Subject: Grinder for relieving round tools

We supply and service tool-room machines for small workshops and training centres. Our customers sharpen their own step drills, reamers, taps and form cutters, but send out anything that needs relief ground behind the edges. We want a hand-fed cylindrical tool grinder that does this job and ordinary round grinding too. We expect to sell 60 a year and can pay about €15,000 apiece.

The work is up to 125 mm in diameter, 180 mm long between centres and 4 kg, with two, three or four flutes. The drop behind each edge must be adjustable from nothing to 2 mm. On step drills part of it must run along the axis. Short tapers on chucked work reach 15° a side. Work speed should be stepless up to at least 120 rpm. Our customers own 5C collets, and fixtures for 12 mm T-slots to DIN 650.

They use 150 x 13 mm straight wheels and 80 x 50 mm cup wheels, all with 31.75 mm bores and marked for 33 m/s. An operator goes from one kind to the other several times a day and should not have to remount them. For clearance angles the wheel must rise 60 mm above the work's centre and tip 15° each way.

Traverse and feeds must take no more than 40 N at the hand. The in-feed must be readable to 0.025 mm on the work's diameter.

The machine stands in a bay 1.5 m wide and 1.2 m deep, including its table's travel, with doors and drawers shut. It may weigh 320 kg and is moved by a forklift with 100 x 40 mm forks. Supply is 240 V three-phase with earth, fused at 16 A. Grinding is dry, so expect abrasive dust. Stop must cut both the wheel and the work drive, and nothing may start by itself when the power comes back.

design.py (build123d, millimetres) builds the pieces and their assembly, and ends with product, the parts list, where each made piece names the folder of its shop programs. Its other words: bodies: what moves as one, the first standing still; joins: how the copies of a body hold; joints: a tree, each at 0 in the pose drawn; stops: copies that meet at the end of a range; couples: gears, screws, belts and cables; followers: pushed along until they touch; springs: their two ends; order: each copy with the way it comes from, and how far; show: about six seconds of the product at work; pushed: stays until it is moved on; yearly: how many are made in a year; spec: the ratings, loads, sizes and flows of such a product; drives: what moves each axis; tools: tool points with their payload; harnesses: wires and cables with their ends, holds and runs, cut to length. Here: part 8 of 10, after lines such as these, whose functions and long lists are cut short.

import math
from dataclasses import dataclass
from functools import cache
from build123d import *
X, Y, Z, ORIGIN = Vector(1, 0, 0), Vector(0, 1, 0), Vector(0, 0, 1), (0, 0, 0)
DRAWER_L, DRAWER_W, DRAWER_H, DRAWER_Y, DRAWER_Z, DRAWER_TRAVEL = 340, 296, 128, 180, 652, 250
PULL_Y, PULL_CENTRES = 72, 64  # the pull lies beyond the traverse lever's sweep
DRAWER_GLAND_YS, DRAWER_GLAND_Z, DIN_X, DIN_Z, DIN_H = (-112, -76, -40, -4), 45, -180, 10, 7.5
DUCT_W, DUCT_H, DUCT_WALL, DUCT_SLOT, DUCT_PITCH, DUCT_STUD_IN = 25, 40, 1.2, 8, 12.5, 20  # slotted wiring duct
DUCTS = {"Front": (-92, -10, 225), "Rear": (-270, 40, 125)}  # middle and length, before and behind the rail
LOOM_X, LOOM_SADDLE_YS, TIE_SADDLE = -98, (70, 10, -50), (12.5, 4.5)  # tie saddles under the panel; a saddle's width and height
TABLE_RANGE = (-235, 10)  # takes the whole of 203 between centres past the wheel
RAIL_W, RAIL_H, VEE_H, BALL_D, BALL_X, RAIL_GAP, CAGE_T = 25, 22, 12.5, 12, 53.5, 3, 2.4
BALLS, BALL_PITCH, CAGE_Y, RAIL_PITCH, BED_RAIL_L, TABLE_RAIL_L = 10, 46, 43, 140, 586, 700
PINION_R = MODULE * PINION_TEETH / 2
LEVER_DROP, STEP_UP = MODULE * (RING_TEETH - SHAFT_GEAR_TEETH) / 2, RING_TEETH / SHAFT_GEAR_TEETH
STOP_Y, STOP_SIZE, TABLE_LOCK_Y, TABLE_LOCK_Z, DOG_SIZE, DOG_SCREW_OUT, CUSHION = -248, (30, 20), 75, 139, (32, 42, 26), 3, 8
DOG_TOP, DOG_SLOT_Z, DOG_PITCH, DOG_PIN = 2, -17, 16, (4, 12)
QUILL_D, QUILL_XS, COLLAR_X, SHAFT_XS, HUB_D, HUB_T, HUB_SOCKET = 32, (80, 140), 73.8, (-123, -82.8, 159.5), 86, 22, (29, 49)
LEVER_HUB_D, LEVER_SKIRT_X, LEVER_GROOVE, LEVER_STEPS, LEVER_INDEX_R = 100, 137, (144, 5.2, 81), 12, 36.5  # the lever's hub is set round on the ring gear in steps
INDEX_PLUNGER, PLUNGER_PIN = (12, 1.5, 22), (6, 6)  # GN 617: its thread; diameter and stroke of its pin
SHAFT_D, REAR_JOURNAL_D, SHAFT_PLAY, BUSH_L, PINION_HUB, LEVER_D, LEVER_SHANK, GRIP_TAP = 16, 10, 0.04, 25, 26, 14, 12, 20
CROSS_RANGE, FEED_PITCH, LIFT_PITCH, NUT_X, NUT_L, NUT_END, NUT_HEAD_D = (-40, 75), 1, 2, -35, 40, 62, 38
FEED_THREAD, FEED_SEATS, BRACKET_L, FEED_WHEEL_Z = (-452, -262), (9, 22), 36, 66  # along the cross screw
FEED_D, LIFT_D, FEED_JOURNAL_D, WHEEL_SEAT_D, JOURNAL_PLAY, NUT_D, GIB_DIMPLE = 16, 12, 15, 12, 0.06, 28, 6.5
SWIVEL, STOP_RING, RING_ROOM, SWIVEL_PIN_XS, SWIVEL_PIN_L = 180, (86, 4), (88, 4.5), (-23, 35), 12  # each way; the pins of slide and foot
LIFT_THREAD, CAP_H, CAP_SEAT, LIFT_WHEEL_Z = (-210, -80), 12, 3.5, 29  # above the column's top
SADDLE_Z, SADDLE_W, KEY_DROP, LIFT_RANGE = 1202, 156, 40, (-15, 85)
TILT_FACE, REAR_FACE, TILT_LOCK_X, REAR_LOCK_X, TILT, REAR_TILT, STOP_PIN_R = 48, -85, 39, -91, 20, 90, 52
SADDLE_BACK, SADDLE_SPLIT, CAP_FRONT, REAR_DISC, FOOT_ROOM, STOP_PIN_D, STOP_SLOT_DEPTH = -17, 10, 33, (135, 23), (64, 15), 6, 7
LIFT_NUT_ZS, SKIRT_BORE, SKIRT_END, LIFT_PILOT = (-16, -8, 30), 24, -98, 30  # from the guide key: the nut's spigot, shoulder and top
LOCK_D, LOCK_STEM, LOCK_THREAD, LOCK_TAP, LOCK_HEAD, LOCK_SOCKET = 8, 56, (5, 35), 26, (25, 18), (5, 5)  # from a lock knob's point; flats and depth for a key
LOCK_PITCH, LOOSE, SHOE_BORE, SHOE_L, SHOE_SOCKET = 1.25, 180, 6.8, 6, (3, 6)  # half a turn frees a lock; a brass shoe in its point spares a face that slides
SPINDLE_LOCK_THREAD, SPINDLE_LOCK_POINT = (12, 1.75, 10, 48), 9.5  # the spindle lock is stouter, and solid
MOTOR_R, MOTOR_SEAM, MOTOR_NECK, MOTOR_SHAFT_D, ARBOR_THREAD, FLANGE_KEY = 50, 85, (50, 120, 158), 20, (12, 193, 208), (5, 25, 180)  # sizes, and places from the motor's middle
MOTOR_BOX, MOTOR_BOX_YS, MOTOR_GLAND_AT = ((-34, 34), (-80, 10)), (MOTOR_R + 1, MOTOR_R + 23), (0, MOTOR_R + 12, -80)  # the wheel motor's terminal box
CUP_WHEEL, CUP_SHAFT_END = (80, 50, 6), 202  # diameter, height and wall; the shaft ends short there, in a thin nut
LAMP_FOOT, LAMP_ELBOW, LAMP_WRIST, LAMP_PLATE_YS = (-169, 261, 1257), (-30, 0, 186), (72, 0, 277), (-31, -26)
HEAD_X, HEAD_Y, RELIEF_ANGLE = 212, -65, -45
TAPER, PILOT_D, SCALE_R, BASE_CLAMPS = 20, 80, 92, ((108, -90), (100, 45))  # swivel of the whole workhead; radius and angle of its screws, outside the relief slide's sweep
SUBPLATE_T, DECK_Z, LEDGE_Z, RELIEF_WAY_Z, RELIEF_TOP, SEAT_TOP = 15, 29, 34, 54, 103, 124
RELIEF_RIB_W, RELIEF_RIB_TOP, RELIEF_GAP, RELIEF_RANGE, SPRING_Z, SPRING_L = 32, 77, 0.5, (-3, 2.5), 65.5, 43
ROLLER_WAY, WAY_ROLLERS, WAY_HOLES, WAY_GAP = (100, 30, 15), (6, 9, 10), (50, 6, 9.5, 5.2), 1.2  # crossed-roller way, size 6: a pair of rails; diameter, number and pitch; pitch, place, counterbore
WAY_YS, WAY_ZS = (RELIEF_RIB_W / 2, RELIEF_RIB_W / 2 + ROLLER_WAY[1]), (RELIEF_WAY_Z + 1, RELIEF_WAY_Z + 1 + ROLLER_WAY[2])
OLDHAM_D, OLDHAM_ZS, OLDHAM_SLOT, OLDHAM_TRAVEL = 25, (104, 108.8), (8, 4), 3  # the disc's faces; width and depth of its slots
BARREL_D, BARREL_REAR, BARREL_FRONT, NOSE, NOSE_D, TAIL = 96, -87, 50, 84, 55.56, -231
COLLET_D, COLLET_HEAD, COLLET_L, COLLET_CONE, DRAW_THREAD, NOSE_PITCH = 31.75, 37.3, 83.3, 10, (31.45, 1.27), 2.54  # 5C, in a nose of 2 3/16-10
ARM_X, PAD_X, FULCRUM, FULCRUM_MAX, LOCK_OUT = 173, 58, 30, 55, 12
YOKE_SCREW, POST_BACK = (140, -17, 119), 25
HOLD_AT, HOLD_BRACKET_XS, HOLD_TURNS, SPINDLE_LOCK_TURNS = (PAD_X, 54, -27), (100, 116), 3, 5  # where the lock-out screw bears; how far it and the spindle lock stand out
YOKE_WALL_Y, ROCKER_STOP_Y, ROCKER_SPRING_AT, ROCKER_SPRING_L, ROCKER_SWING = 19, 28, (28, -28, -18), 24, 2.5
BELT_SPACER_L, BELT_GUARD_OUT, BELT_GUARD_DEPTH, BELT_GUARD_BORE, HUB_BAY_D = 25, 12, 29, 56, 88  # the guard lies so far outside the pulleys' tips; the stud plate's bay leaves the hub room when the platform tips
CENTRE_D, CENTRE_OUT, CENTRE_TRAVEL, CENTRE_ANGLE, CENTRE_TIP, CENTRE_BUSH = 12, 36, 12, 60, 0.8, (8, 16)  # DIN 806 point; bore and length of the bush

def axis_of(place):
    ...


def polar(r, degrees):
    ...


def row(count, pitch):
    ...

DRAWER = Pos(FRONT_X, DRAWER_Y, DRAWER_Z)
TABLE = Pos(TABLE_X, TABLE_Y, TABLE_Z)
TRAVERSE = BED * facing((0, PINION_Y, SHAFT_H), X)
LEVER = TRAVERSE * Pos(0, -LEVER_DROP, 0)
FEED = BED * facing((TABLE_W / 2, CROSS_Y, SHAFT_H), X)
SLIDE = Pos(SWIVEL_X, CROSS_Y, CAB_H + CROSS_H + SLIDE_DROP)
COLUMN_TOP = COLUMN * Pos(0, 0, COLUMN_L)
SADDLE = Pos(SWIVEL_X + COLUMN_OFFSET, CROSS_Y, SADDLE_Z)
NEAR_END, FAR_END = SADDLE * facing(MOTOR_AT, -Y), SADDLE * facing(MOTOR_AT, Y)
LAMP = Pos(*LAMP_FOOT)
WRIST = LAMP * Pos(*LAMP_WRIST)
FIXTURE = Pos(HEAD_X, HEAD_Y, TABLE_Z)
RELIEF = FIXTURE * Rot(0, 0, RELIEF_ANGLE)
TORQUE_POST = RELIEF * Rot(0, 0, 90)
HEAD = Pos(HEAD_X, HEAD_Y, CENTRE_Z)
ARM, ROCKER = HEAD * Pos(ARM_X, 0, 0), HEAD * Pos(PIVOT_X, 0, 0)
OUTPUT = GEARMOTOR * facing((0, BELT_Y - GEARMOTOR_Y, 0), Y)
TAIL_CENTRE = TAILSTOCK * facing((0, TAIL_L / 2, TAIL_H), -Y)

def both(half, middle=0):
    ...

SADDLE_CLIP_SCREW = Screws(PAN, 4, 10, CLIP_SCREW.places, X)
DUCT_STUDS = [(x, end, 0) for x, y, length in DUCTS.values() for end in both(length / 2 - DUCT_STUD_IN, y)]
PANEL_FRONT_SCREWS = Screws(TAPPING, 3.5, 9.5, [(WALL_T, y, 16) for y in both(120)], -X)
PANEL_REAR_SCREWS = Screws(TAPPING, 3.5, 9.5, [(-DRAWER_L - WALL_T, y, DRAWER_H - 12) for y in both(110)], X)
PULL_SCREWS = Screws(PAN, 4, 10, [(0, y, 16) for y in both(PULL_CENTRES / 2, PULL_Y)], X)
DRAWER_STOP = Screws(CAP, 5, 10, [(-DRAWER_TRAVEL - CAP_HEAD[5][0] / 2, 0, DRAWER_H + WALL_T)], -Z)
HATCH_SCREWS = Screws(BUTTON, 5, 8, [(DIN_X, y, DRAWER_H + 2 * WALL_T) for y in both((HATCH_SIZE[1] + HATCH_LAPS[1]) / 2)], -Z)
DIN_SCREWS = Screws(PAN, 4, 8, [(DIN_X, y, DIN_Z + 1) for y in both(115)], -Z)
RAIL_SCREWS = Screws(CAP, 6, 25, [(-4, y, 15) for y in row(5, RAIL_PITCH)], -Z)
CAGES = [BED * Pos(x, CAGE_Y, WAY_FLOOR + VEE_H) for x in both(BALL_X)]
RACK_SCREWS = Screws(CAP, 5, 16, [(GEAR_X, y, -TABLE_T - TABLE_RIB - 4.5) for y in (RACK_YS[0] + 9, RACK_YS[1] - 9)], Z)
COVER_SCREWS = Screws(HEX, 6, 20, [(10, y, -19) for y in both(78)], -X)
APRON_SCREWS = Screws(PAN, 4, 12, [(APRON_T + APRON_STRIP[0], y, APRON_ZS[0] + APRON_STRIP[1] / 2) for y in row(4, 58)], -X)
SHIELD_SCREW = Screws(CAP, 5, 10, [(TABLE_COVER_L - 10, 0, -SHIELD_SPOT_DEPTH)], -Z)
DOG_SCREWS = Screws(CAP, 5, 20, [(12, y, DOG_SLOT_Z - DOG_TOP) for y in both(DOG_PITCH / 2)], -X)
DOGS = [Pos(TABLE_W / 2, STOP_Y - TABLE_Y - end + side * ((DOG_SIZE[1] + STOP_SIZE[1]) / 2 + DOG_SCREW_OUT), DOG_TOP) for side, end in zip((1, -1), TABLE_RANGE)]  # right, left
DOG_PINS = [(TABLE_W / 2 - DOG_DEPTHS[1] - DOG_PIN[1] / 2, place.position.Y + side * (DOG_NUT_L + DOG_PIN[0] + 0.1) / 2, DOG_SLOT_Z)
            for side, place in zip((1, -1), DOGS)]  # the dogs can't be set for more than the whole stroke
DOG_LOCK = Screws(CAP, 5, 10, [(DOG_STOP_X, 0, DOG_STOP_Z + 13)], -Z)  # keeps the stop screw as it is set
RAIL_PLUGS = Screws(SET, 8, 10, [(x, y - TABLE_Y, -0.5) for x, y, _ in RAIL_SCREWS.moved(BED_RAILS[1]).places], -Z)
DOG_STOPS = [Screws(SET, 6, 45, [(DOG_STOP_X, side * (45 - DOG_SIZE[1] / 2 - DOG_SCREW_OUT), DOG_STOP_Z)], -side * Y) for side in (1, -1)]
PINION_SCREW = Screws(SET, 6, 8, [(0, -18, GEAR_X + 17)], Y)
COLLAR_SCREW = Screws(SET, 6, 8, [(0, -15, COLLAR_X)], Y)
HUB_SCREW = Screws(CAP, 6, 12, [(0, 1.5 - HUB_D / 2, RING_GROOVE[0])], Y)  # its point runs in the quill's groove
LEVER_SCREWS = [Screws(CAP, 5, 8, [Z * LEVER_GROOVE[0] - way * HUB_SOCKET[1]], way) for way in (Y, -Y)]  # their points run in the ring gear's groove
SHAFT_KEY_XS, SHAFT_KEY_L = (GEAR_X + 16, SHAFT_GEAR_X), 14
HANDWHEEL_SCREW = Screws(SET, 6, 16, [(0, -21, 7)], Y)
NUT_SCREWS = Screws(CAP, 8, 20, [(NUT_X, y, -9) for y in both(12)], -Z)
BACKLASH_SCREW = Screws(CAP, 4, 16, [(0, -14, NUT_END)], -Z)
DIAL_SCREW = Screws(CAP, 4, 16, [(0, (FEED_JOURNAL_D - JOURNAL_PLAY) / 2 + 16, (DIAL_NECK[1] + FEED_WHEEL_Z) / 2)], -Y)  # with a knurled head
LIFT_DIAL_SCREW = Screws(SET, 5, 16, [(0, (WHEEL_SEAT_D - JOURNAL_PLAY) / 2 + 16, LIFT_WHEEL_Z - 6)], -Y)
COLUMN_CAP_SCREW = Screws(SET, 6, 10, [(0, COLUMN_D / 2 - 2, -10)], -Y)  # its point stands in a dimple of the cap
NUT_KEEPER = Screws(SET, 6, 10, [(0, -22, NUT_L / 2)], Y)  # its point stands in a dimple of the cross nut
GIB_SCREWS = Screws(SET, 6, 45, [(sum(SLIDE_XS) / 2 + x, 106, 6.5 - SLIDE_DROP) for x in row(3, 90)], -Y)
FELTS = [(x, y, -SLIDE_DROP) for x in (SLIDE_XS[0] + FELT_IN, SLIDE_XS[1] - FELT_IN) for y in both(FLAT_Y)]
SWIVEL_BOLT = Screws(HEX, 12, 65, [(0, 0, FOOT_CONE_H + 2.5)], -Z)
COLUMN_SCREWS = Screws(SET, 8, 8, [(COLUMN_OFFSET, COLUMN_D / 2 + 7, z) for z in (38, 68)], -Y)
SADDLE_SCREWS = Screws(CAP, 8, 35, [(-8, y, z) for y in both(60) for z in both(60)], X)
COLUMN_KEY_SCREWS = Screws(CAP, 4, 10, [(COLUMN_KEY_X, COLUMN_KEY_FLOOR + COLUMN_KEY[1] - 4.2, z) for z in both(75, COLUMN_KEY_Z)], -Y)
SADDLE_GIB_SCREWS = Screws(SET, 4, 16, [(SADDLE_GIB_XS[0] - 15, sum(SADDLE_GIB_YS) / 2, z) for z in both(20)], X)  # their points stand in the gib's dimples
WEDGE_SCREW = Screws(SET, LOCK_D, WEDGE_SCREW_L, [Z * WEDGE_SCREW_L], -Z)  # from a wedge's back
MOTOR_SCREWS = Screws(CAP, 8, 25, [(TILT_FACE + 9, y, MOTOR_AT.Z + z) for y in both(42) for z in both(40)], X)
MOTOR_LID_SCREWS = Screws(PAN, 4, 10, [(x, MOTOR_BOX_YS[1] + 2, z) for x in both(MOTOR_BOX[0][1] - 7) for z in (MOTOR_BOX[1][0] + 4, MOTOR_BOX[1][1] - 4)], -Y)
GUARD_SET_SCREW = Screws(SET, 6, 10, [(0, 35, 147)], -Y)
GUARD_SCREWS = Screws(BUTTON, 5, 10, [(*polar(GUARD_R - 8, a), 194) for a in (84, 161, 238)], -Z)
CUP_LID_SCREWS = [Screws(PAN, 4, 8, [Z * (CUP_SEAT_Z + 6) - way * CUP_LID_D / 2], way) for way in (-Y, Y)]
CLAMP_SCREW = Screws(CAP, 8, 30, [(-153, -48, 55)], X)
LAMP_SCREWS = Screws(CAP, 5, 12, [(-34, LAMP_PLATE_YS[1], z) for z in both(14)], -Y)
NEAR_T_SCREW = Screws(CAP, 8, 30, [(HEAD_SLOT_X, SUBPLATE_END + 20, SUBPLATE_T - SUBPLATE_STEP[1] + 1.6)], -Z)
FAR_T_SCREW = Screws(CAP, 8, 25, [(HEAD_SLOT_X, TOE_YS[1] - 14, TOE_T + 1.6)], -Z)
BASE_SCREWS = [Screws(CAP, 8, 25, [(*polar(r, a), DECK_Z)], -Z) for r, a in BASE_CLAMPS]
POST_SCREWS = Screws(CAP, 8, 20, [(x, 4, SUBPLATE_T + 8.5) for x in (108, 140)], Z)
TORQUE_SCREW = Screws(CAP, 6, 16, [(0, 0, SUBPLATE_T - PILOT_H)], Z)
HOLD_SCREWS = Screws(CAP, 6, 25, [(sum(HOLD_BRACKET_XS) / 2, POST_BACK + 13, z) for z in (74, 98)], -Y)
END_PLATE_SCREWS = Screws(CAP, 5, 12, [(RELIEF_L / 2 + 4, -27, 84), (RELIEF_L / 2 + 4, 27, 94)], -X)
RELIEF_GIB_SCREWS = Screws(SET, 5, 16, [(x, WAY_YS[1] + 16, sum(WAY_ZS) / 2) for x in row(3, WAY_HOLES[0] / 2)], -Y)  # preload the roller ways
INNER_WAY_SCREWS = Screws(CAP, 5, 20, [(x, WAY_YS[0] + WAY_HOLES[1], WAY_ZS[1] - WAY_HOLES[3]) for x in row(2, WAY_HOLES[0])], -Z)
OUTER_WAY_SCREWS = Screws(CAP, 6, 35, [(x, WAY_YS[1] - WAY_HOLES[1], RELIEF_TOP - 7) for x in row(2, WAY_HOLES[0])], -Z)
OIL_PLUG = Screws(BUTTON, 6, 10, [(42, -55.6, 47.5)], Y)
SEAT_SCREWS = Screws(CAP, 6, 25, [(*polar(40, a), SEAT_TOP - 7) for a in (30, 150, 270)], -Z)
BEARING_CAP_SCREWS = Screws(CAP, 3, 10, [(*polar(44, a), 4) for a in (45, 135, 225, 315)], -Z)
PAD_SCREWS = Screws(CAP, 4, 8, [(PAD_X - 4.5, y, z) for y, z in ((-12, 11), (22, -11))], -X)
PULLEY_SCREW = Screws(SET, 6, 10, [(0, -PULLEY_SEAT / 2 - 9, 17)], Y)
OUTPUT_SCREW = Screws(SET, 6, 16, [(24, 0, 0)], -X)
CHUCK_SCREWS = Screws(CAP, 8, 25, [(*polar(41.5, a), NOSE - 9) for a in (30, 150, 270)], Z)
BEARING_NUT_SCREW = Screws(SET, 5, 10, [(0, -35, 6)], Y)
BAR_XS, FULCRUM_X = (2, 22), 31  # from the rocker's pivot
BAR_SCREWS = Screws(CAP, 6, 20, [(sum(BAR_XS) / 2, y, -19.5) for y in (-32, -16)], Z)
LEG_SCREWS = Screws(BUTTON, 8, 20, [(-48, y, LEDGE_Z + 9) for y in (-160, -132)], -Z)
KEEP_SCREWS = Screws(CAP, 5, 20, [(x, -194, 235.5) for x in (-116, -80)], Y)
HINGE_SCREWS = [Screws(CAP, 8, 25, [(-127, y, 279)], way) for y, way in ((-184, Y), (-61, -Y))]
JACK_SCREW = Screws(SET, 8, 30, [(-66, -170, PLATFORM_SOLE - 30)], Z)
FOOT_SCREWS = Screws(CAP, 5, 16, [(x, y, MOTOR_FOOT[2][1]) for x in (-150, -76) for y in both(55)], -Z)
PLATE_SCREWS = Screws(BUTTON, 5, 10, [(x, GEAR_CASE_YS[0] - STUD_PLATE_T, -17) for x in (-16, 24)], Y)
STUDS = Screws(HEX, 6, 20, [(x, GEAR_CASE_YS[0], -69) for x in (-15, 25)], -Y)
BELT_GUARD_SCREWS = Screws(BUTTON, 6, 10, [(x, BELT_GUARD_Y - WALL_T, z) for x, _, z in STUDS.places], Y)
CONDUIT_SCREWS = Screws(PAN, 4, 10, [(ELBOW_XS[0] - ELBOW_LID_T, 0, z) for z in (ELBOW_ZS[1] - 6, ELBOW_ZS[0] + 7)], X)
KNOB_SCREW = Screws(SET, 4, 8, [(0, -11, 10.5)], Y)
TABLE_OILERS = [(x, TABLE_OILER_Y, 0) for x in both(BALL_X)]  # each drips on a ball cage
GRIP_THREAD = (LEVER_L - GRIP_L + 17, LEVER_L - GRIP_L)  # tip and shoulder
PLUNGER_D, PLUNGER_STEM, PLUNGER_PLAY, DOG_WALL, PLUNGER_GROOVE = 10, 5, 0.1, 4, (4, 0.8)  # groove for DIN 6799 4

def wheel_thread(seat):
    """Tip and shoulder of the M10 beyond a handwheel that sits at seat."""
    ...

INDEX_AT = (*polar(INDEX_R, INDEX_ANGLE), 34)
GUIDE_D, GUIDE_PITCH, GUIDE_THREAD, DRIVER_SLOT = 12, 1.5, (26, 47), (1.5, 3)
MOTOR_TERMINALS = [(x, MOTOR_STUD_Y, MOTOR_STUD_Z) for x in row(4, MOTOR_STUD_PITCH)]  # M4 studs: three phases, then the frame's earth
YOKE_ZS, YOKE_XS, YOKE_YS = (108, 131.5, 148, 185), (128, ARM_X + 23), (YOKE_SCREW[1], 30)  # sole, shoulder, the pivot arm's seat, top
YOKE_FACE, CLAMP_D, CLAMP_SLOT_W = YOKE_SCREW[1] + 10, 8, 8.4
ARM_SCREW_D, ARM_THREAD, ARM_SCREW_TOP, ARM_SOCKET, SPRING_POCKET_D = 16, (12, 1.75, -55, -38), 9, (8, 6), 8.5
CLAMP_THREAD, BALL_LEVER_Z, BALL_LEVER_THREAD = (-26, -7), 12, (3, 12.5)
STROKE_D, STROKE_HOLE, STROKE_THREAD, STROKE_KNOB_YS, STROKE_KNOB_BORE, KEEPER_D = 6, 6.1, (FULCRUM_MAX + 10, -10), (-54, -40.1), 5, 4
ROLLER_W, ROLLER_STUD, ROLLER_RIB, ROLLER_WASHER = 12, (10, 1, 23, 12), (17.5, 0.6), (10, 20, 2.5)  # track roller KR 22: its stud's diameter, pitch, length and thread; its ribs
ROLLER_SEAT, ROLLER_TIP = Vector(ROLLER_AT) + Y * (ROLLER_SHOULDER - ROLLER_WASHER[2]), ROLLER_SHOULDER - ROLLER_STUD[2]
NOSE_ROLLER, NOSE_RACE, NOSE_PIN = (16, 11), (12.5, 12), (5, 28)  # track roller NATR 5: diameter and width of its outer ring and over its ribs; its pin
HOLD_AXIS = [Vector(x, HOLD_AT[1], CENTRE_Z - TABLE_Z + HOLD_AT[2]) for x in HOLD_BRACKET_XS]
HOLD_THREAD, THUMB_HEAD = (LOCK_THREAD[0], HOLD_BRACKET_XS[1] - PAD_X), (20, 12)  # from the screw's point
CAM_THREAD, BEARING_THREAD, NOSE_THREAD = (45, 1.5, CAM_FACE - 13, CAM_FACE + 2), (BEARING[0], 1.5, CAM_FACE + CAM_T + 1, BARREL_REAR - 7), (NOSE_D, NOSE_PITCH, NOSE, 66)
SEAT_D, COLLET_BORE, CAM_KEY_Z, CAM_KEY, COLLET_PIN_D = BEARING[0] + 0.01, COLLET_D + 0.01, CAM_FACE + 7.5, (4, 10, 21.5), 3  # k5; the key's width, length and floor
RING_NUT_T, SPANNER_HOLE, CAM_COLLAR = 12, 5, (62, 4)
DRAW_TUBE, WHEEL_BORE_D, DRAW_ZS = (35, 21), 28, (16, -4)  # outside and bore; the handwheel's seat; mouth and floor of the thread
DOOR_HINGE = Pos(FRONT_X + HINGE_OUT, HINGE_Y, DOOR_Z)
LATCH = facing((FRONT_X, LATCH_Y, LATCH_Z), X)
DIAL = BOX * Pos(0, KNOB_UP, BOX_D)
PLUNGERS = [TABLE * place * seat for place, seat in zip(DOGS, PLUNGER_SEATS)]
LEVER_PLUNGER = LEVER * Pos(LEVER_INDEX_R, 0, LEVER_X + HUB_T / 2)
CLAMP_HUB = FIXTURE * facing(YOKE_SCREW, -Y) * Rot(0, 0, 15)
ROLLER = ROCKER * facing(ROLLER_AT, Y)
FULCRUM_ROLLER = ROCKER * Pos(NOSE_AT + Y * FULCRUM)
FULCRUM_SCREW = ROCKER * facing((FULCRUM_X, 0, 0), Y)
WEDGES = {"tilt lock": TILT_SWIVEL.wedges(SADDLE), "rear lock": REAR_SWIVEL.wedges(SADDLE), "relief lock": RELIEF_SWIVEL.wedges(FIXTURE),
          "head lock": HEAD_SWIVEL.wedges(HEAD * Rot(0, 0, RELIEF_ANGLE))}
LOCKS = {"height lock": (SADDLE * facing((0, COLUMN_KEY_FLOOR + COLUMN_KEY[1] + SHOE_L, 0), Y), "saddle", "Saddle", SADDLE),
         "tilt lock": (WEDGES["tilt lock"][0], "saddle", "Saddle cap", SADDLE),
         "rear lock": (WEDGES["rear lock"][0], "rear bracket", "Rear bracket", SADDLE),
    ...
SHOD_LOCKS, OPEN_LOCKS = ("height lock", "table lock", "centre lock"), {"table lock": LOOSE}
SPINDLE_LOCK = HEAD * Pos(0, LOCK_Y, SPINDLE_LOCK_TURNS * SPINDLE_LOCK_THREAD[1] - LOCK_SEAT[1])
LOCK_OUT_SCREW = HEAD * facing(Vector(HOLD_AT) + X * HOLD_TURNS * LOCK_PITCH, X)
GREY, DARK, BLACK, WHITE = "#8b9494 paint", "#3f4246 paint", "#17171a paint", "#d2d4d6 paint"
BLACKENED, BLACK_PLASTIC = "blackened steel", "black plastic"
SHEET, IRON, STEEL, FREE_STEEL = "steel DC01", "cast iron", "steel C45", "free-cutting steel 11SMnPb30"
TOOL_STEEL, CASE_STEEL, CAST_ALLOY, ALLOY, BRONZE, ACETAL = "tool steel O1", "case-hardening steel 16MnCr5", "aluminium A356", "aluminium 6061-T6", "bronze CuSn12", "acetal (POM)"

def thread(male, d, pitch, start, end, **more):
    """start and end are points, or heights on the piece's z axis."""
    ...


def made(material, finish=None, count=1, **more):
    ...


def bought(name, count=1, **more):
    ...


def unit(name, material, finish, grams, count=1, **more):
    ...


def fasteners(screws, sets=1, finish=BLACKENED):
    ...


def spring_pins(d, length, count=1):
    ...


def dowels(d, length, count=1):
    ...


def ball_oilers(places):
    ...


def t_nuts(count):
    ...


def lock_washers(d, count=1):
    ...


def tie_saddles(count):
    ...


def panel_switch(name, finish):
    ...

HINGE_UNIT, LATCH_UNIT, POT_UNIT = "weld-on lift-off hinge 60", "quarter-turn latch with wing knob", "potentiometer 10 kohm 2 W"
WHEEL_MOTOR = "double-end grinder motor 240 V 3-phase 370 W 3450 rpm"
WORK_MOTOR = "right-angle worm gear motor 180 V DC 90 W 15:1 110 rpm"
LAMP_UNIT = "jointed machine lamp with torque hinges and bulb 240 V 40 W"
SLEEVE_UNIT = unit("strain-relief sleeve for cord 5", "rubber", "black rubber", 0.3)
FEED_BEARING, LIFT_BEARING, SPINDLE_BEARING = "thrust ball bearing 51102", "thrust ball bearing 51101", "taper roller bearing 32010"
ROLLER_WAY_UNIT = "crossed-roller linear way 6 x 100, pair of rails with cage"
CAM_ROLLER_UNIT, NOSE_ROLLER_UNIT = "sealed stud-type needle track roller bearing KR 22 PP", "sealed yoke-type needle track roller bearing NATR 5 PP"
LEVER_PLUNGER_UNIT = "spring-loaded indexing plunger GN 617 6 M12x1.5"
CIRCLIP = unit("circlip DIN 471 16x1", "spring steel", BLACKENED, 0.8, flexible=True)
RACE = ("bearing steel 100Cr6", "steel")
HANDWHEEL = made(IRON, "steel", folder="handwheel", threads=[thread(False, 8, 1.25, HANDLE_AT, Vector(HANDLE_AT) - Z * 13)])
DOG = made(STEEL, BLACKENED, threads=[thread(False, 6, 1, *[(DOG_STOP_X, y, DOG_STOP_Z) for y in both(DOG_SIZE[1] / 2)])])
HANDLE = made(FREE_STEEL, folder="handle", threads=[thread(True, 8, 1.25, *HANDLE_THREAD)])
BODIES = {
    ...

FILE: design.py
    "drawer": {
        "Drawer tray": made(SHEET, GREY), "Drawer panel": made(SHEET, GREY), "Panel front screw": fasteners(PANEL_FRONT_SCREWS), "Panel rear screw": fasteners(PANEL_REAR_SCREWS),
        "Drawer pull": unit(f"bow handle {PULL_CENTRES}", ALLOY, "aluminium", 14, threads=[thread(False, 4, 0.7, (0, y, 0), (12, y, 0)) for y in both(PULL_CENTRES / 2)]),
        "Pull screw": fasteners(PULL_SCREWS), "Drawer stop screw": fasteners(DRAWER_STOP), "Drawer stop nut": bought("CLINCH M5"),
        "Drawer hatch": made(SHEET, GREY), "Hatch screw": fasteners(HATCH_SCREWS), "Hatch nut": bought("CLINCH M5", 2),
        "DIN rail": unit("top-hat rail 35 x 7.5 x 250", "galvanised steel DX51D", "zinc steel", 90), "DIN rail screw": fasteners(DIN_SCREWS), "DIN rail standoff": bought(f"STANDOFF M4x{DIN_Z}", 2),
        "Motor fuses": unit("3-pole fuse holder with 6 A fuses 240 V", "PA6", "white plastic", 190), "Branch fuses": unit("2-pole fuse holder with 2 A fuses 240 V", "PA6", "white plastic", 130),
        "Starter": unit("contactor 9 A, coil 240 V, with overload relay 1.8 A", "PA6", "grey plastic", 450),
        "Terminals": unit("fifteen terminal blocks 2.5 mm2, four for earth, with two bridges", "PA6", "grey plastic", 150),
        "Isolator block": unit("isolator switch block 3-pole 240 V 16 A", "PA6", "grey plastic", 60),
        "Isolator": panel_switch("rotary operating head 22", "red plastic"), "Stop button": panel_switch("push button switch 22, 1 NC, 240 V", "red plastic"),
        "Start button": panel_switch("push button switch 22, 1 NO, 240 V", "green plastic"), "Emergency stop": panel_switch("emergency stop switch 22, 1 NC, 240 V", "red plastic"),
        "Switch nut": unit("ring nut M22x1", "PA6", BLACK_PLASTIC, 2, 4, threads=[thread(False, 22, 1, 0, 6)]),
        "Panel earth stud": bought("STUD M4x12"), "Panel earth washer": bought("ISO7089 M4"), "Panel earth nut": bought("ISO4032 M4", 2), "Panel lock washer": lock_washers(4),
        "Tray earth stud": bought("STUD M4x12"), "Tray earth washer": bought("ISO7089 M4"), "Tray earth nut": bought("ISO4032 M4", 2), "Tray lock washer": lock_washers(4),
        "Wire saddle": tie_saddles(len(LOOM_SADDLE_YS)),
        **{f"{name} duct": unit(f"slotted wiring duct {DUCT_W} x {DUCT_H} x {length}", "PVC", "grey plastic", round(0.1 * length)) for name, (*_, length) in DUCTS.items()},
        **{f"{name} duct lid": unit(f"snap-on lid for wiring duct {DUCT_W} x {length}", "PVC", "grey plastic", round(0.05 * length)) for name, (*_, length) in DUCTS.items()},
        "Duct stud": bought("STUD M4x12", len(DUCT_STUDS)), "Duct washer": bought("ISO7089 M4", len(DUCT_STUDS)), "Duct nut": bought("ISO4032 M4", len(DUCT_STUDS)),
        "Mains gland": bought("GLAND M16"), "Drawer gland": bought("GLAND M16", 3), "Drawer gland nut": bought("ISO4035 M16x1.5", 4)},
    "speed knob": {"Potentiometer shaft": unit(POT_UNIT, "brass C360", "brass", 6), "Speed knob": made(ACETAL, BLACK_PLASTIC), "Knob screw": fasteners(KNOB_SCREW)},
    "table": {
        "Table": made(IRON), "Table rail": made(TOOL_STEEL, count=2), "Table rail screw": fasteners(RAIL_SCREWS, 2), "Rack": made(STEEL), "Rack screw": fasteners(RACK_SCREWS),
        "Table cover": made(CAST_ALLOY, GREY, 2), "Table cover screw": fasteners(COVER_SCREWS, 2), "Shield screw": fasteners(SHIELD_SCREW, 2),
        "Table oiler": ball_oilers(TABLE_OILERS), "Dog pin": spring_pins(*DOG_PIN, len(DOG_PINS)), "Rail plug": fasteners(RAIL_PLUGS),
        "T-nut": t_nuts(2), "Subplate": made(IRON), "Subplate screw": fasteners(FAR_T_SCREW),
        "Slot screw": fasteners(NEAR_T_SCREW), "Slot washer": bought("ISO7089 M8", 2, finish=BLACKENED)},
    "left base lock": {"Left base screw": fasteners(BASE_SCREWS[0], finish="steel")},
    "right base lock": {"Right base screw": fasteners(BASE_SCREWS[1])},
    "fixture": {
        "Fixture base": made(IRON), "Post": made(IRON, DARK), "Post screw": fasteners(POST_SCREWS), "Torque post": made(STEEL), "Torque post screw": fasteners(TORQUE_SCREW),
        "Lock-out bracket": made(STEEL, BLACKENED, threads=[thread(False, LOCK_D, LOCK_PITCH, *HOLD_AXIS)]), "Lock-out bracket screw": fasteners(HOLD_SCREWS),
        "Motor leg": made(CAST_ALLOY, DARK), "Leg screw": fasteners(LEG_SCREWS), "Keep plate": made("mild steel S235", IRON), "Keep screw": fasteners(KEEP_SCREWS, finish="steel"),
        "Platform": made(CAST_ALLOY, DARK), "Platform screw": fasteners(HINGE_SCREWS[0], 2, "steel"), "Jack screw": fasteners(JACK_SCREW),
        "Gearmotor": unit(WORK_MOTOR, IRON, BLACK, 6700, threads=[thread(False, 16, 1.5, (-168, -10, 4), (-156, -10, 4)),
                                                                 *[thread(False, 5, 0.8, Vector(p) + Y * 3, Vector(p) + Y * 13) for p in PLATE_SCREWS.places]]),
        "Gearmotor screw": fasteners(FOOT_SCREWS), "Stud plate": made(SHEET, BLACKENED), "Stud plate screw": fasteners(PLATE_SCREWS),
        "Guard stud": fasteners(STUDS, finish="zinc steel"), "Stud nut": bought("ISO4032 M6", 2, finish=BLACKENED), "Belt": unit("timing belt 16 T5 535", "rubber PU", "black rubber", 20),
        "Belt guard": made(SHEET, DARK), "Belt guard rim": made(SHEET, DARK), "Belt guard screw": fasteners(BELT_GUARD_SCREWS),
        "Belt guard spacer": unit(f"tapped spacer M6x{BELT_SPACER_L}", "mild steel S235", "zinc steel", 10, 2, threads=[thread(False, 6, 1, 0, BELT_SPACER_L)]),
        "Conduit body": unit("conduit elbow with cord grip M16", "aluminium A380", GREY, 130,
                             threads=[thread(True, 16, 1.5, ORIGIN, (10, 0, 0)), *[thread(False, 4, 0.7, Vector(p) + X * 2, Vector(p) + X * 11) for p in CONDUIT_SCREWS.places]]),
        "Conduit cover": unit("cover for a conduit elbow", "aluminium A380", GREY, 11), "Conduit screw": fasteners(CONDUIT_SCREWS, finish="zinc steel")},
    "pinion": {
        "Pinion shaft": made(STEEL), "Pinion": made(STEEL), "Pinion screw": fasteners(PINION_SCREW), "Collar": made(FREE_STEEL, BLACKENED), "Collar screw": fasteners(COLLAR_SCREW),
        "Shaft key": unit(f"parallel key DIN 6885 5x5x{SHAFT_KEY_L}", STEEL, "steel", 2.5, 2), "Shaft gear": made(STEEL), "Shaft circlip": CIRCLIP},
    "ring gear": {"Ring gear": made(STEEL, BLACKENED), "Hub screw": fasteners(HUB_SCREW)},
    "lever plunger": {"Lever plunger pin": unit(LEVER_PLUNGER_UNIT, STEEL, BLACKENED, 15)},
    "lever": {
        "Lever hub": made(FREE_STEEL, BLACKENED, threads=[thread(False, *INDEX_PLUNGER[:2], *[(LEVER_INDEX_R, 0, z) for z in both(HUB_T / 2)])]), "Lever hub screw": fasteners(LEVER_SCREWS[0], 2),
        "Lever plunger": unit(LEVER_PLUNGER_UNIT, FREE_STEEL, BLACKENED, 20, threads=[thread(True, *INDEX_PLUNGER[:2], -INDEX_PLUNGER[2], 0)]),
        "Traverse lever": made(STEEL, "zinc steel", threads=[thread(True, 10, 1.5, *GRIP_THREAD)]), "Grip": made(ACETAL, BLACK_PLASTIC, threads=[thread(False, 10, 1.5, 0, GRIP_TAP)])},
    "cross slide": {
        "Cross slide": made(IRON, GREY), "Cross gib": made(STEEL), "Gib screw": fasteners(GIB_SCREWS), "Gib nut": bought("ISO4035 M6", 3),
        "Apron": made("silicone", "#a4a5ac plastic"), "Apron strip": made(SHEET, "zinc steel"), "Apron screw": fasteners(APRON_SCREWS),
        "Slide cover": made(CAST_ALLOY, GREY), "Slide cover screw": fasteners(COVER_SCREWS), "Nut bracket": made(IRON), "Nut bracket screw": fasteners(NUT_SCREWS),
        "Cross nut": made(BRONZE, threads=[thread(False, FEED_D, FEED_PITCH, 0, NUT_END)]), "Backlash screw": fasteners(BACKLASH_SCREW),
        "Cross nut screw": fasteners(NUT_KEEPER), "Way felt": made("felt", count=len(FELTS)),
        "Slide pin": spring_pins(STOP_PIN_D, SWIVEL_PIN_L)},
    "stop ring": {"Stop ring": made("mild steel S235", BLACKENED)},
    "cross screw": {
        "Cross screw": made(STEEL, threads=[thread(True, FEED_D, FEED_PITCH, *FEED_THREAD), thread(True, 10, 1.5, *wheel_thread(FEED_WHEEL_Z))]), "Feed bearing washer": unit(FEED_BEARING, *RACE, 9, 2),
        "Cross dial": made(FREE_STEEL), "Cross handwheel": HANDWHEEL, "Cross handle": HANDLE,
        "Dial screw": unit("knurled thumb screw DIN 653 M4x16", FREE_STEEL, BLACKENED, 7, threads=[thread(True, DIAL_SCREW.d, 0.7, 0, -DIAL_SCREW.length)]),
        "Cross wheel screw": fasteners(HANDWHEEL_SCREW), "Cross wheel nut": bought("ISO7040 M10")},
    "swivel bolt": {"Swivel bolt": fasteners(SWIVEL_BOLT), "Swivel washer": bought("ISO7089 M12", finish=BLACKENED)},
    "column": {
        "Column foot": made(IRON, GREY), "Column": made(STEEL), "Column screw": fasteners(COLUMN_SCREWS), "Column cap": made(IRON, "steel"), "Lift bearing": unit(LIFT_BEARING, *RACE, 13),
        "Column key": unit("parallel key DIN 6885 E 14x9x180", STEEL, "steel", 170), "Column key screw": fasteners(COLUMN_KEY_SCREWS),
        "Column cap screw": fasteners(COLUMN_CAP_SCREW), "Cap felt": made("felt"), "Foot pin": spring_pins(STOP_PIN_D, SWIVEL_PIN_L)},
    "index pin": {"Index pin": made(STEEL, BLACKENED)},
    "lift screw": {
        "Lift screw": made(STEEL, threads=[thread(True, LIFT_D, LIFT_PITCH, *LIFT_THREAD), thread(True, 10, 1.5, *wheel_thread(LIFT_WHEEL_Z))]), "Lift bearing washer": unit(LIFT_BEARING, *RACE, 9),
        "Lift dial": made(FREE_STEEL), "Lift dial screw": fasteners(LIFT_DIAL_SCREW), "Lift handwheel": HANDWHEEL, "Lift handle": HANDLE,
        "Lift wheel screw": fasteners(HANDWHEEL_SCREW), "Lift wheel nut": bought("ISO7040 M10")},
    "saddle": {
        "Saddle": made(IRON, GREY), "Saddle cap": made(IRON, GREY, threads=[thread(False, GUIDE_D, GUIDE_PITCH, (GUIDE_THREAD[0], 0, -KEY_DROP), (TILT_FACE, 0, -KEY_DROP))]), "Saddle screw": fasteners(SADDLE_SCREWS),
        "Saddle gib": made(BRONZE), "Saddle gib screw": fasteners(SADDLE_GIB_SCREWS), "Saddle gib nut": bought("ISO4035 M4", 2), "Nut skirt": made(ALLOY),
        "Saddle cord clip": unit("nylon P-clip 7", "PA6", BLACK_PLASTIC, 0.6), "Saddle clip screw": fasteners(SADDLE_CLIP_SCREW),
        "Lift nut": made(BRONZE, threads=[thread(False, LIFT_D, LIFT_PITCH, *LIFT_NUT_ZS[::2])]), "Guide key": made(STEEL, threads=[thread(True, GUIDE_D, GUIDE_PITCH, *GUIDE_THREAD)]), "Stop pin": spring_pins(STOP_PIN_D, 16, 2)},
    "wheelhead": {
        "Tilt plate": made(IRON), "Motor screw": fasteners(MOTOR_SCREWS), "Motor gland": bought("GLAND M12"), "Motor terminal nut": bought("ISO4032 M4", len(MOTOR_TERMINALS), finish="brass"),
        "Terminal lock washer": lock_washers(4, len(MOTOR_TERMINALS)),
        "Warning plate": made("aluminium 5052-H32", "#e3b23a paint"),
        "Motor lid": unit("lid for a terminal box 68 x 90", "aluminium A380", GREY, 32), "Motor lid screw": fasteners(MOTOR_LID_SCREWS, finish="zinc steel"),
        "Wheel motor": unit(WHEEL_MOTOR, IRON, GREY, 10000, threads=[thread(False, 12, 1.5, MOTOR_GLAND_AT, Vector(MOTOR_GLAND_AT) + Z * 8),
                                                                   *[thread(True, 4, 0.7, p, Vector(p) + Y * 7) for p in MOTOR_TERMINALS],
                                                                   *[thread(False, 4, 0.7, Vector(p) - Y * 2, Vector(p) - Y * 12) for p in MOTOR_LID_SCREWS.places],
                                                                   *[thread(False, 8, 1.25, p + X * 15, p + X * 29) for p in MOTOR_SCREWS.moved(NEAR_END.inverse() * SADDLE).places]]),
        "Wheel guard": made(CAST_ALLOY, DARK), "Cup guard": made(CAST_ALLOY, DARK), "Guard set screw": fasteners(GUARD_SET_SCREW, 2),
        "Cup lid": made(ALLOY, DARK), "Cup lid screw": fasteners(CUP_LID_SCREWS[0], 2), "Guard cover": made(SHEET, BLACK), "Guard screw": fasteners(GUARD_SCREWS, finish="steel")},
    "wheels": {
        "Wheel motor shaft": unit(WHEEL_MOTOR, STEEL, "steel", 920,
                                  threads=[thread(True, ARBOR_THREAD[0], 1.75, -ARBOR_THREAD[1], -CUP_SHAFT_END), thread(True, ARBOR_THREAD[0], 1.75, *ARBOR_THREAD[1:], left=True)]),
        "Flange key": unit("parallel key DIN 6885 5x5x25", STEEL, "steel", 4.7, 2), "Inner flange": made(STEEL, count=2), "Outer flange": made(STEEL, count=2), "Blotter": made("card", count=4),
        "Grinding wheel": unit("vitrified grinding wheel 150 x 13 x 31.75, dressed to 140", "alumina", "#26252a plastic", 420),
        "Cup wheel": unit("vitrified straight cup wheel 80 x 50 x 31.75", "alumina", "white plastic", 230),
        "Left wheel nut": unit("left-hand hexagon nut M12", STEEL, "steel", 16, threads=[thread(False, 12, 1.75, 0, 10.8, left=True)]), "Right wheel nut": bought("ISO4035 M12")},
    "rear bracket": {
        "Rear bracket": made(IRON, GREY), "Bracket clamp screw": fasteners(CLAMP_SCREW), "Lamp post": unit(LAMP_UNIT, "mild steel S235", DARK, 350), "Lamp screw": fasteners(LAMP_SCREWS),
        "Post cord sleeve": unit("bell-mouthed strain-relief sleeve for cord 7", "rubber", "black rubber", 5)},
    "lamp arm": {"Lamp arm": unit(LAMP_UNIT, "mild steel S235", "steel", 150), "Arm cord sleeve": SLEEVE_UNIT},
    "lamp head": {"Lamp head": unit(LAMP_UNIT, "mild steel S235", DARK, 400), "Head cord sleeve": SLEEVE_UNIT},

    "slide base": {
        "Slide base": made(IRON, BLACKENED), "Oil plug": fasteners(OIL_PLUG, 2, "steel"), "Oil plug washer": bought("ISO7089 M6", 2),
        "Inner way": unit(ROLLER_WAY_UNIT, *RACE, 165, 2), "Inner way screw": fasteners(INNER_WAY_SCREWS, 2)},
    "relief slide": {
        "Outer way": unit(ROLLER_WAY_UNIT, *RACE, 150, 2, threads=[thread(False, 6, 1, (x, y, WAY_ZS[1]), (x, y, WAY_ZS[0] + WAY_HOLES[3])) for x, y, _ in OUTER_WAY_SCREWS.places]),
        "Relief slide": made(IRON), "Outer way screw": fasteners(OUTER_WAY_SCREWS, 2), "Relief gib screw": fasteners(RELIEF_GIB_SCREWS), "End plate": made(STEEL, IRON, 2),
        "End plate screw": fasteners(END_PLATE_SCREWS, 2), "Slide oiler": unit("drive-in oil nipple 8", "mild steel S235", "zinc steel", 6, 2),
        "Relief gib nut": bought("ISO4035 M5", 3), "Return spring": made("spring steel"), "Swivel seat": made(IRON), "Seat screw": fasteners(SEAT_SCREWS)},
    "oldham disc": {"Oldham disc": made(BRONZE)},
    "head": {
        "Housing": made(IRON, DARK), "Thrust pad": made(TOOL_STEEL), "Pad screw": fasteners(PAD_SCREWS), "Bearing cup": unit(SPINDLE_BEARING, *RACE, 135, 2),
        "Bearing cap": made(IRON, count=2), "Bearing cap screw": fasteners(BEARING_CAP_SCREWS, 2), "Spindle felt": made("felt", count=2),
        "Head nipple": unit("drive-in grease nipple 8", "mild steel S235", "zinc steel", 6)},
    "spindle": {
        "Spindle": made(CASE_STEEL, threads=[thread(True, *sizes) for sizes in (CAM_THREAD, BEARING_THREAD, NOSE_THREAD)]), "Collet pin": spring_pins(COLLET_PIN_D, 10),
        "Bearing nut screw": fasteners(BEARING_NUT_SCREW), "Spindle flange": made(FREE_STEEL, IRON, 2),
        "Bearing cone": unit(SPINDLE_BEARING, *RACE, 240, 2), "Cone spacer": made(STEEL), "Seal sleeve": made(STEEL), "Bearing nut": made(STEEL, threads=[thread(False, *BEARING_THREAD[:2], -CAM_COLLAR[1], RING_NUT_T)]),
        "Cam key": unit("parallel key DIN 6885 4x4x10", STEEL, "steel", 1), "Cam": made(TOOL_STEEL, IRON), "Cam nut": made(STEEL, BLACKENED, threads=[thread(False, *CAM_THREAD[:2], 0, RING_NUT_T)]),
        "Spindle pulley": made(ALLOY), "Spindle pulley screw": fasteners(PULLEY_SCREW), "Spindle handwheel": made(ALLOY),
        "Draw tube": made(STEEL, BLACKENED, threads=[thread(False, *DRAW_THREAD, *DRAW_ZS)]), "Collet": unit("5C collet 12", "spring steel", "steel", 280, threads=[thread(True, *DRAW_THREAD, -COLLET_L, -64)]),
        "Chuck plate": made(IRON, threads=[thread(False, NOSE_D, NOSE_PITCH, -19, 2.5)]), "Chuck screw": fasteners(CHUCK_SCREWS),
        "Chuck": unit("six-jaw scroll chuck 100", STEEL, "steel", 2300, threads=[thread(False, 8, 1.25, (x, y, 0), (x, y, 18)) for x, y, _ in CHUCK_SCREWS.places]),
        "Step drill": unit("step drill 16 x 10", "high-speed steel M2", "steel", 110, prop=True)},
    "output": {
        "Gearmotor shaft": unit(WORK_MOTOR, STEEL, "steel", 135), "Pulley key": unit("parallel key DIN 6885 5x5x20", STEEL, BLACKENED, 4),
        "Motor pulley": made(IRON), "Motor flange": made(FREE_STEEL, IRON, 2), "Motor pulley screw": fasteners(OUTPUT_SCREW)},
    "yoke": {
        "Yoke": made(IRON, threads=[thread(False, CLAMP_D, 1.25, *[Vector(YOKE_SCREW) + Y * y for y in (10, 30)]), thread(False, *ARM_THREAD[:2], *[(ARM_X, 0, YOKE_ZS[2] - z) for z in (0, 19)])]),
        "Pivot arm": made(STEEL, IRON), "Arm screw": made(STEEL, threads=[thread(True, *ARM_THREAD)]), "Pivot bearing": unit("sealed drawn-cup needle bearing HK 1614 RS", *RACE, 13, 2),
        "Pivot washer": unit("bronze thrust washer 16x28x1", "phosphor bronze", "bronze", 3.6)},
    "yoke clamp": {"Clamp hub": made(FREE_STEEL, threads=[thread(True, CLAMP_D, 1.25, *CLAMP_THREAD), thread(False, CLAMP_D, 1.25, *[(0, -y, BALL_LEVER_Z) for y in (12.5, 1)])]),
                   "Ball lever": made(FREE_STEEL, threads=[thread(True, CLAMP_D, 1.25, *BALL_LEVER_THREAD)])},
    "rocker": {
        "Rocker": made(STEEL, IRON), "Rocker bar": made(STEEL, IRON), "Bar screw": fasteners(BAR_SCREWS), "Pivot pin": made(TOOL_STEEL), "Pivot circlip": CIRCLIP,
        "Roller stud": unit(CAM_ROLLER_UNIT, *RACE, 30, threads=[thread(True, *ROLLER_STUD[:2], ROLLER_TIP, ROLLER_TIP + ROLLER_STUD[3])]),
        "Roller washer": unit("washer DIN 1440 10", "mild steel S235", "zinc steel", 4.6), "Roller nut": unit("thin nut ISO 8675 M10x1", STEEL, "zinc steel", 6, threads=[thread(False, *ROLLER_STUD[:2], 0, 5)]),
        "Rocker spring": made("spring steel"), "Keeper pin": spring_pins(KEEPER_D, 8), "Fulcrum stop": spring_pins(KEEPER_D, 12)},
    "lock-out screw": {"Lock-out screw": made(FREE_STEEL, BLACKENED, threads=[thread(True, LOCK_D, LOCK_PITCH, *HOLD_THREAD)])},
    "roller": {"Roller": unit(CAM_ROLLER_UNIT, *RACE, 15)},
    "fulcrum": {"Fulcrum": made(STEEL, "steel", threads=[thread(False, STROKE_D, 1, (FULCRUM_X, -8, 0), (FULCRUM_X, 8, 0))]), "Fulcrum roller race": unit(NOSE_ROLLER_UNIT, *RACE, 7),
                "Fulcrum pin": dowels(*NOSE_PIN)},
    "fulcrum roller": {"Fulcrum roller": unit(NOSE_ROLLER_UNIT, *RACE, 7)},
    "spindle lock": {"Spindle lock": made(STEEL, BLACKENED, threads=[thread(True, *SPINDLE_LOCK_THREAD)])},
    "fulcrum screw": {"Fulcrum screw": made(FREE_STEEL, threads=[thread(True, STROKE_D, 1, *STROKE_THREAD)]), "Stroke knob": made(FREE_STEEL)},
}
PIECES = {name: piece for body in BODIES.values() for name, piece in body.items()}
PIECES["Ball cage"], PIECES["Way ball"] = made(ACETAL, "white plastic", 2), bought(f"BALL {BALL_D}", 2 * BALLS)
PIECES |= {"Right dog": DOG, "Left dog": DOG, "Plunger spring": made("spring steel", count=2), "Dog screw": fasteners(DOG_SCREWS, 2), "Dog stop screw": fasteners(DOG_STOPS[0], 2),
           "Dog nut": made(STEEL, BLACKENED, 2),
           "Dog lock screw": unit("brass-tipped cap screw M5x10", STEEL, BLACKENED, 3, 2, threads=[thread(True, DOG_LOCK.d, 0.8, 0, -DOG_LOCK.length)])}
PIECES["Plunger"], PIECES["Plunger clip"] = made(STEEL, count=2), bought(f"DIN6799 {PLUNGER_GROOVE[0]}", 2)
PIECES["Lock knob"] = made(FREE_STEEL, IRON, len(LOCKS), threads=[thread(True, LOCK_D, LOCK_PITCH, *LOCK_THREAD)])
PIECES["Lock shoe"] = made("brass C360", "brass", len(SHOD_LOCKS))
WEDGE_COPIES, WEDGE_SCREWS = ({f"{piece}-{k + 1}": seat for k, seat in enumerate((name, place) for name, places in WEDGES.items() for place in places[first:])}
                              for piece, first in (("Lock wedge", 0), ("Wedge screw", 1)))  # each with its lock and its place
PIECES["Lock wedge"], PIECES["Wedge screw"] = made(STEEL, count=len(WEDGE_COPIES)), fasteners(WEDGE_SCREW, len(WEDGE_SCREWS))
for place, _, host, frame in LOCKS.values():
    PIECES[host].setdefault("threads", []).append(thread(False, LOCK_D, LOCK_PITCH, *[(frame.inverse() * place * Pos(0, 0, z)).position for z in (10, LOCK_TAP)]))
KNOBS = {name: f"Lock knob-{k + 1}" for k, name in enumerate(LOCKS)}
SHOES = {name: f"Lock shoe-{k + 1}" for k, name in enumerate(SHOD_LOCKS)}
KNOB_WEDGES = {name: copy for copy, (name, place) in WEDGE_COPIES.items() if place is WEDGES[name][0]}
BASE_LOCKS = ("left base lock", "right base lock")


def every(*names):
    """All copies of the pieces named; a name with its number is that copy."""
    return [copy for name in names for copy in ([f"{name}-{k + 1}" for k in range(PIECES[name]["count"])] if name in PIECES else [name])]


# Each ball way: its cage, side, balls and rails
WAYS = [("rear cage", -1, every("Way ball")[:BALLS], "Bed rail-1", "Table rail-2"), ("front cage", 1, every("Way ball")[BALLS:], "Bed rail-2", "Table rail-1")]
CAGE_COPIES = {name: [cage, *balls] for cage, (name, _, balls, *_) in zip(every("Ball cage"), WAYS)}
DOG_COPIES = {name.lower(): [f"{name}-1", *every("Dog screw")[2 * k:2 * k + 2],
                             *[f"{piece}-{k + 1}" for piece in ("Dog nut", "Dog stop screw", "Dog lock screw", "Plunger spring")]] for k, name in enumerate(("Right dog", "Left dog"))}
# Each sprung stop: its body, plunger, clip, dog, spring and place
CUSHIONS = list(zip(("right cushion", "left cushion"), every("Plunger"), every("Plunger clip"), every("Right dog", "Left dog"), every("Plunger spring"), PLUNGERS))


def wedges_in(body):
    return [copy for copy, (name, _) in (WEDGE_COPIES | WEDGE_SCREWS).items() if LOCKS[name][1] == body]


def joined(how, *pairs):
    return [[a, b, how] for first, second in pairs for a in every(first) for b in every(second)]


# ---------------------------------------------------------------- motion
def joint(name, kind, on, moves, place, axis, span=None, **more):
    return {"name": name, "type": kind, "on": on, "moves": moves, "at": list(place.position), "axis": list(axis), **({"range": list(span)} if span else {}), **more}


def stop(name, at, *between):
    return {"joint": name, "at": at, "between": every(*between)}


def rolling(name, ratio, ball, rail):
    return {"follows": name, "drive": "table", "ratio": ratio, "between": [ball, rail], "friction": True, "planet": True}


BALL_SPIN = math.degrees(math.sqrt(2) / BALL_D)  # for each mm of the table, in 90 degree vees
RELIEF_WAY = Vector(polar(1, RELIEF_ANGLE))
MM_PER_DEGREE, TABLE_STROKE = math.pi * PINION_R / 180, TABLE_RANGE[1] - TABLE_RANGE[0]
PINION_RANGE = sorted(-mm / MM_PER_DEGREE for mm in TABLE_RANGE)
LEVER_RANGE = [degrees / STEP_UP for degrees in PINION_RANGE]
DOOR_OPEN, LEVER_SETTING = 192.1, (-177, 31)  # at the far end of the stroke the freed lever swings from the workhead's post to the cross handwheel
RELIEF_LOOP = [{"joint": "rocker", "between": every("Roller", "Cam"), "toward": -1}, {"joint": "relief", "between": every("Thrust pad", "Fulcrum roller", "Lock-out screw"), "toward": 1}]
WORK_CLEAR, RELIEF_LOOSE = {"lever": LEVER_RANGE[1]}, {"relief lock": LOOSE, "head lock": LOOSE}


def turns(span, pitch):
    return sorted(360 * mm / pitch for mm in span)


JOINTS = [
    joint("table", "slide", "frame", "table", TABLE, Y, TABLE_RANGE),
    joint("lever", "hinge", "frame", "ring gear", LEVER, X, LEVER_RANGE, holds_by="hand"),
    joint("lever setting", "hinge", "ring gear", "lever", LEVER, X, LEVER_SETTING, after={**WORK_CLEAR, "lever plunger": PLUNGER_PIN[1]}, holds_by=every("Lever plunger pin", "Ring gear")),
    joint("lever plunger", "slide", "lever", "lever plunger", LEVER_PLUNGER, X, (0, PLUNGER_PIN[1])),
    joint("pinion", "hinge", "frame", "pinion", TRAVERSE, X, PINION_RANGE),
    joint("right dog", "slide", "table", "right dog", TABLE * DOGS[0], Y, (TABLE_RANGE[0], 0), holds_by=every("Right dog", "Table")),
    joint("left dog", "slide", "table", "left dog", TABLE * DOGS[1], Y, (0, TABLE_STROKE), after=WORK_CLEAR, holds_by=every("Left dog", "Table")),
    *[joint(name, "slide", "frame", name, place, Y, [mm / 2 for mm in TABLE_RANGE]) for name, place in zip(CAGE_COPIES, CAGES)],
    *[joint(ball.lower(), "hinge", cage, ball.lower(), place * Pos(0, y, 0), Z) for (cage, _, balls, *_), place in zip(WAYS, CAGES) for ball, y in zip(balls, row(BALLS, BALL_PITCH))],
    *[joint(name, "slide", on, name, place, axis_of(place), (-CUSHION - 1, 0)) for on, (name, *_, place) in zip(DOG_COPIES, CUSHIONS)],
    joint("cross", "slide", "frame", "cross slide", SLIDE, X, CROSS_RANGE, after=WORK_CLEAR),
    joint("cross wheel", "hinge", "frame", "cross screw", FEED, -X, turns(CROSS_RANGE, FEED_PITCH), after=WORK_CLEAR),
    joint("swivel bolt", "screw", "cross slide", "swivel bolt", SLIDE, Z, (0, LOOSE), pitch=1.75),
    joint("swivel", "hinge", "cross slide", "column", SLIDE, Z, both(SWIVEL), after={"swivel bolt": LOOSE, "index pin": 10, **WORK_CLEAR}, holds_by=every("Column foot", "Cross slide")),
    joint("stop ring", "hinge", "cross slide", "stop ring", SLIDE, Z, both(SWIVEL / 2)),
    joint("index pin", "slide", "column", "index pin", SLIDE * Pos(*INDEX_AT), Z, (0, 45), comes_out=True),
    joint("height", "slide", "column", "saddle", SADDLE, Z, LIFT_RANGE, after={"height lock": LOOSE}),
    joint("lift wheel", "hinge", "column", "lift screw", COLUMN_TOP, -Z, turns(LIFT_RANGE, LIFT_PITCH), after={"height lock": LOOSE}),
    joint("tilt", "hinge", "saddle", "wheelhead", SADDLE, X, both(TILT), after={"tilt lock": LOOSE, **WORK_CLEAR}, holds_by=[KNOB_WEDGES["tilt lock"], "Tilt plate-1"]),
    joint("wheel", "hinge", "wheelhead", "wheels", NEAR_END, Y),
    joint("rear tilt", "hinge", "saddle", "rear bracket", SADDLE, -X, (0, REAR_TILT), after={"rear lock": LOOSE}, holds_by=[KNOB_WEDGES["rear lock"], "Saddle-1"]),
    joint("lamp elbow", "hinge", "rear bracket", "lamp arm", LAMP * Pos(*LAMP_ELBOW), -Y, (0, 90), holds_by=every("Lamp post", "Lamp arm")),
    joint("lamp wrist", "hinge", "lamp arm", "lamp head", WRIST, -Y, (-30, 30), holds_by=every("Lamp arm", "Lamp head")),
    *[joint(name, "screw", "table", name, FIXTURE * Pos(*screw.places[0]), Z, (0, LOOSE), pitch=1.25) for name, screw in zip(BASE_LOCKS, BASE_SCREWS)],
    joint("taper", "hinge", "table", "fixture", FIXTURE, Z, both(TAPER), after={**dict.fromkeys(BASE_LOCKS, LOOSE), **WORK_CLEAR}, holds_by=every("Left base screw", "Fixture base")),
    joint("relief swivel", "hinge", "fixture", "slide base", FIXTURE, Z, (0, 90), after=RELIEF_LOOSE, holds_by=[KNOB_WEDGES["relief lock"], "Slide base-1"]),
    joint("relief", "slide", "slide base", "relief slide", RELIEF * Pos(0, 0, RELIEF_WAY_Z), RELIEF_WAY, RELIEF_RANGE),
    joint("head swivel", "hinge", "relief slide", "head", HEAD, Z, (-90, 0), after=RELIEF_LOOSE, holds_by=[KNOB_WEDGES["head lock"], "Housing-1"]),
    joint("parallel guide", "slide", "fixture", "oldham disc", TORQUE_POST * Pos(0, 0, OLDHAM_ZS[0]), Z.cross(RELIEF_WAY), both(OLDHAM_TRAVEL)),
    joint("work", "hinge", "head", "spindle", HEAD, Y),
    joint("spindle lock", "screw", "head", "spindle lock", SPINDLE_LOCK, Z, (-360 * SPINDLE_LOCK_TURNS, 0), pitch=SPINDLE_LOCK_THREAD[1]),
    joint("work motor", "hinge", "fixture", "output", OUTPUT, Y),
    joint("lock-out", "slide", "fixture", "yoke", FIXTURE * Pos(*YOKE_SCREW), X, (0, LOCK_OUT), after={"yoke clamp": 60, "lock-out screw": -360 * HOLD_TURNS}, holds_by=every("Yoke", "Post")),
    joint("lock-out screw", "screw", "fixture", "lock-out screw", LOCK_OUT_SCREW, X, (-360 * HOLD_TURNS, 0), pitch=LOCK_PITCH),
    joint("yoke clamp", "screw", "yoke", "yoke clamp", CLAMP_HUB, -Y, (0, 60), pitch=1.25),
    joint("rocker", "hinge", "yoke", "rocker", ROCKER, Z, both(ROCKER_SWING)),
    joint("roller", "hinge", "rocker", "roller", ROLLER, Y),
    joint("stroke", "slide", "rocker", "fulcrum", FULCRUM_SCREW, Y, (-FULCRUM, FULCRUM_MAX - FULCRUM)),
    joint("fulcrum roller", "hinge", "fulcrum", "fulcrum roller", FULCRUM_ROLLER, Z),
    joint("stroke screw", "hinge", "rocker", "fulcrum screw", FULCRUM_SCREW, -Y, turns((-FULCRUM, FULCRUM_MAX - FULCRUM), 1)),
    joint("tail centre", "slide", "frame", "tail centre", TAIL_CENTRE, Y, (0, CENTRE_TRAVEL), after={"centre lock": LOOSE}),
    joint("speed", "hinge", "frame", "speed knob", DIAL, Y, both(150)),
    joint("door", "hinge", "frame", "door", DOOR_HINGE, Z, (0, DOOR_OPEN), after={"latch": 90}, lifts_off=True),
    joint("latch", "hinge", "door", "latch", LATCH, X, (0, 90)),
    joint("drawer", "slide", "frame", "drawer", DRAWER, X, (0, DRAWER_TRAVEL)),
    *[joint(name, "screw", on, name, place, axis_of(place), (-OPEN_LOCKS[name], 0) if name in OPEN_LOCKS else (0, LOOSE), pitch=LOCK_PITCH) for name, (place, on, *_) in LOCKS.items()],
]
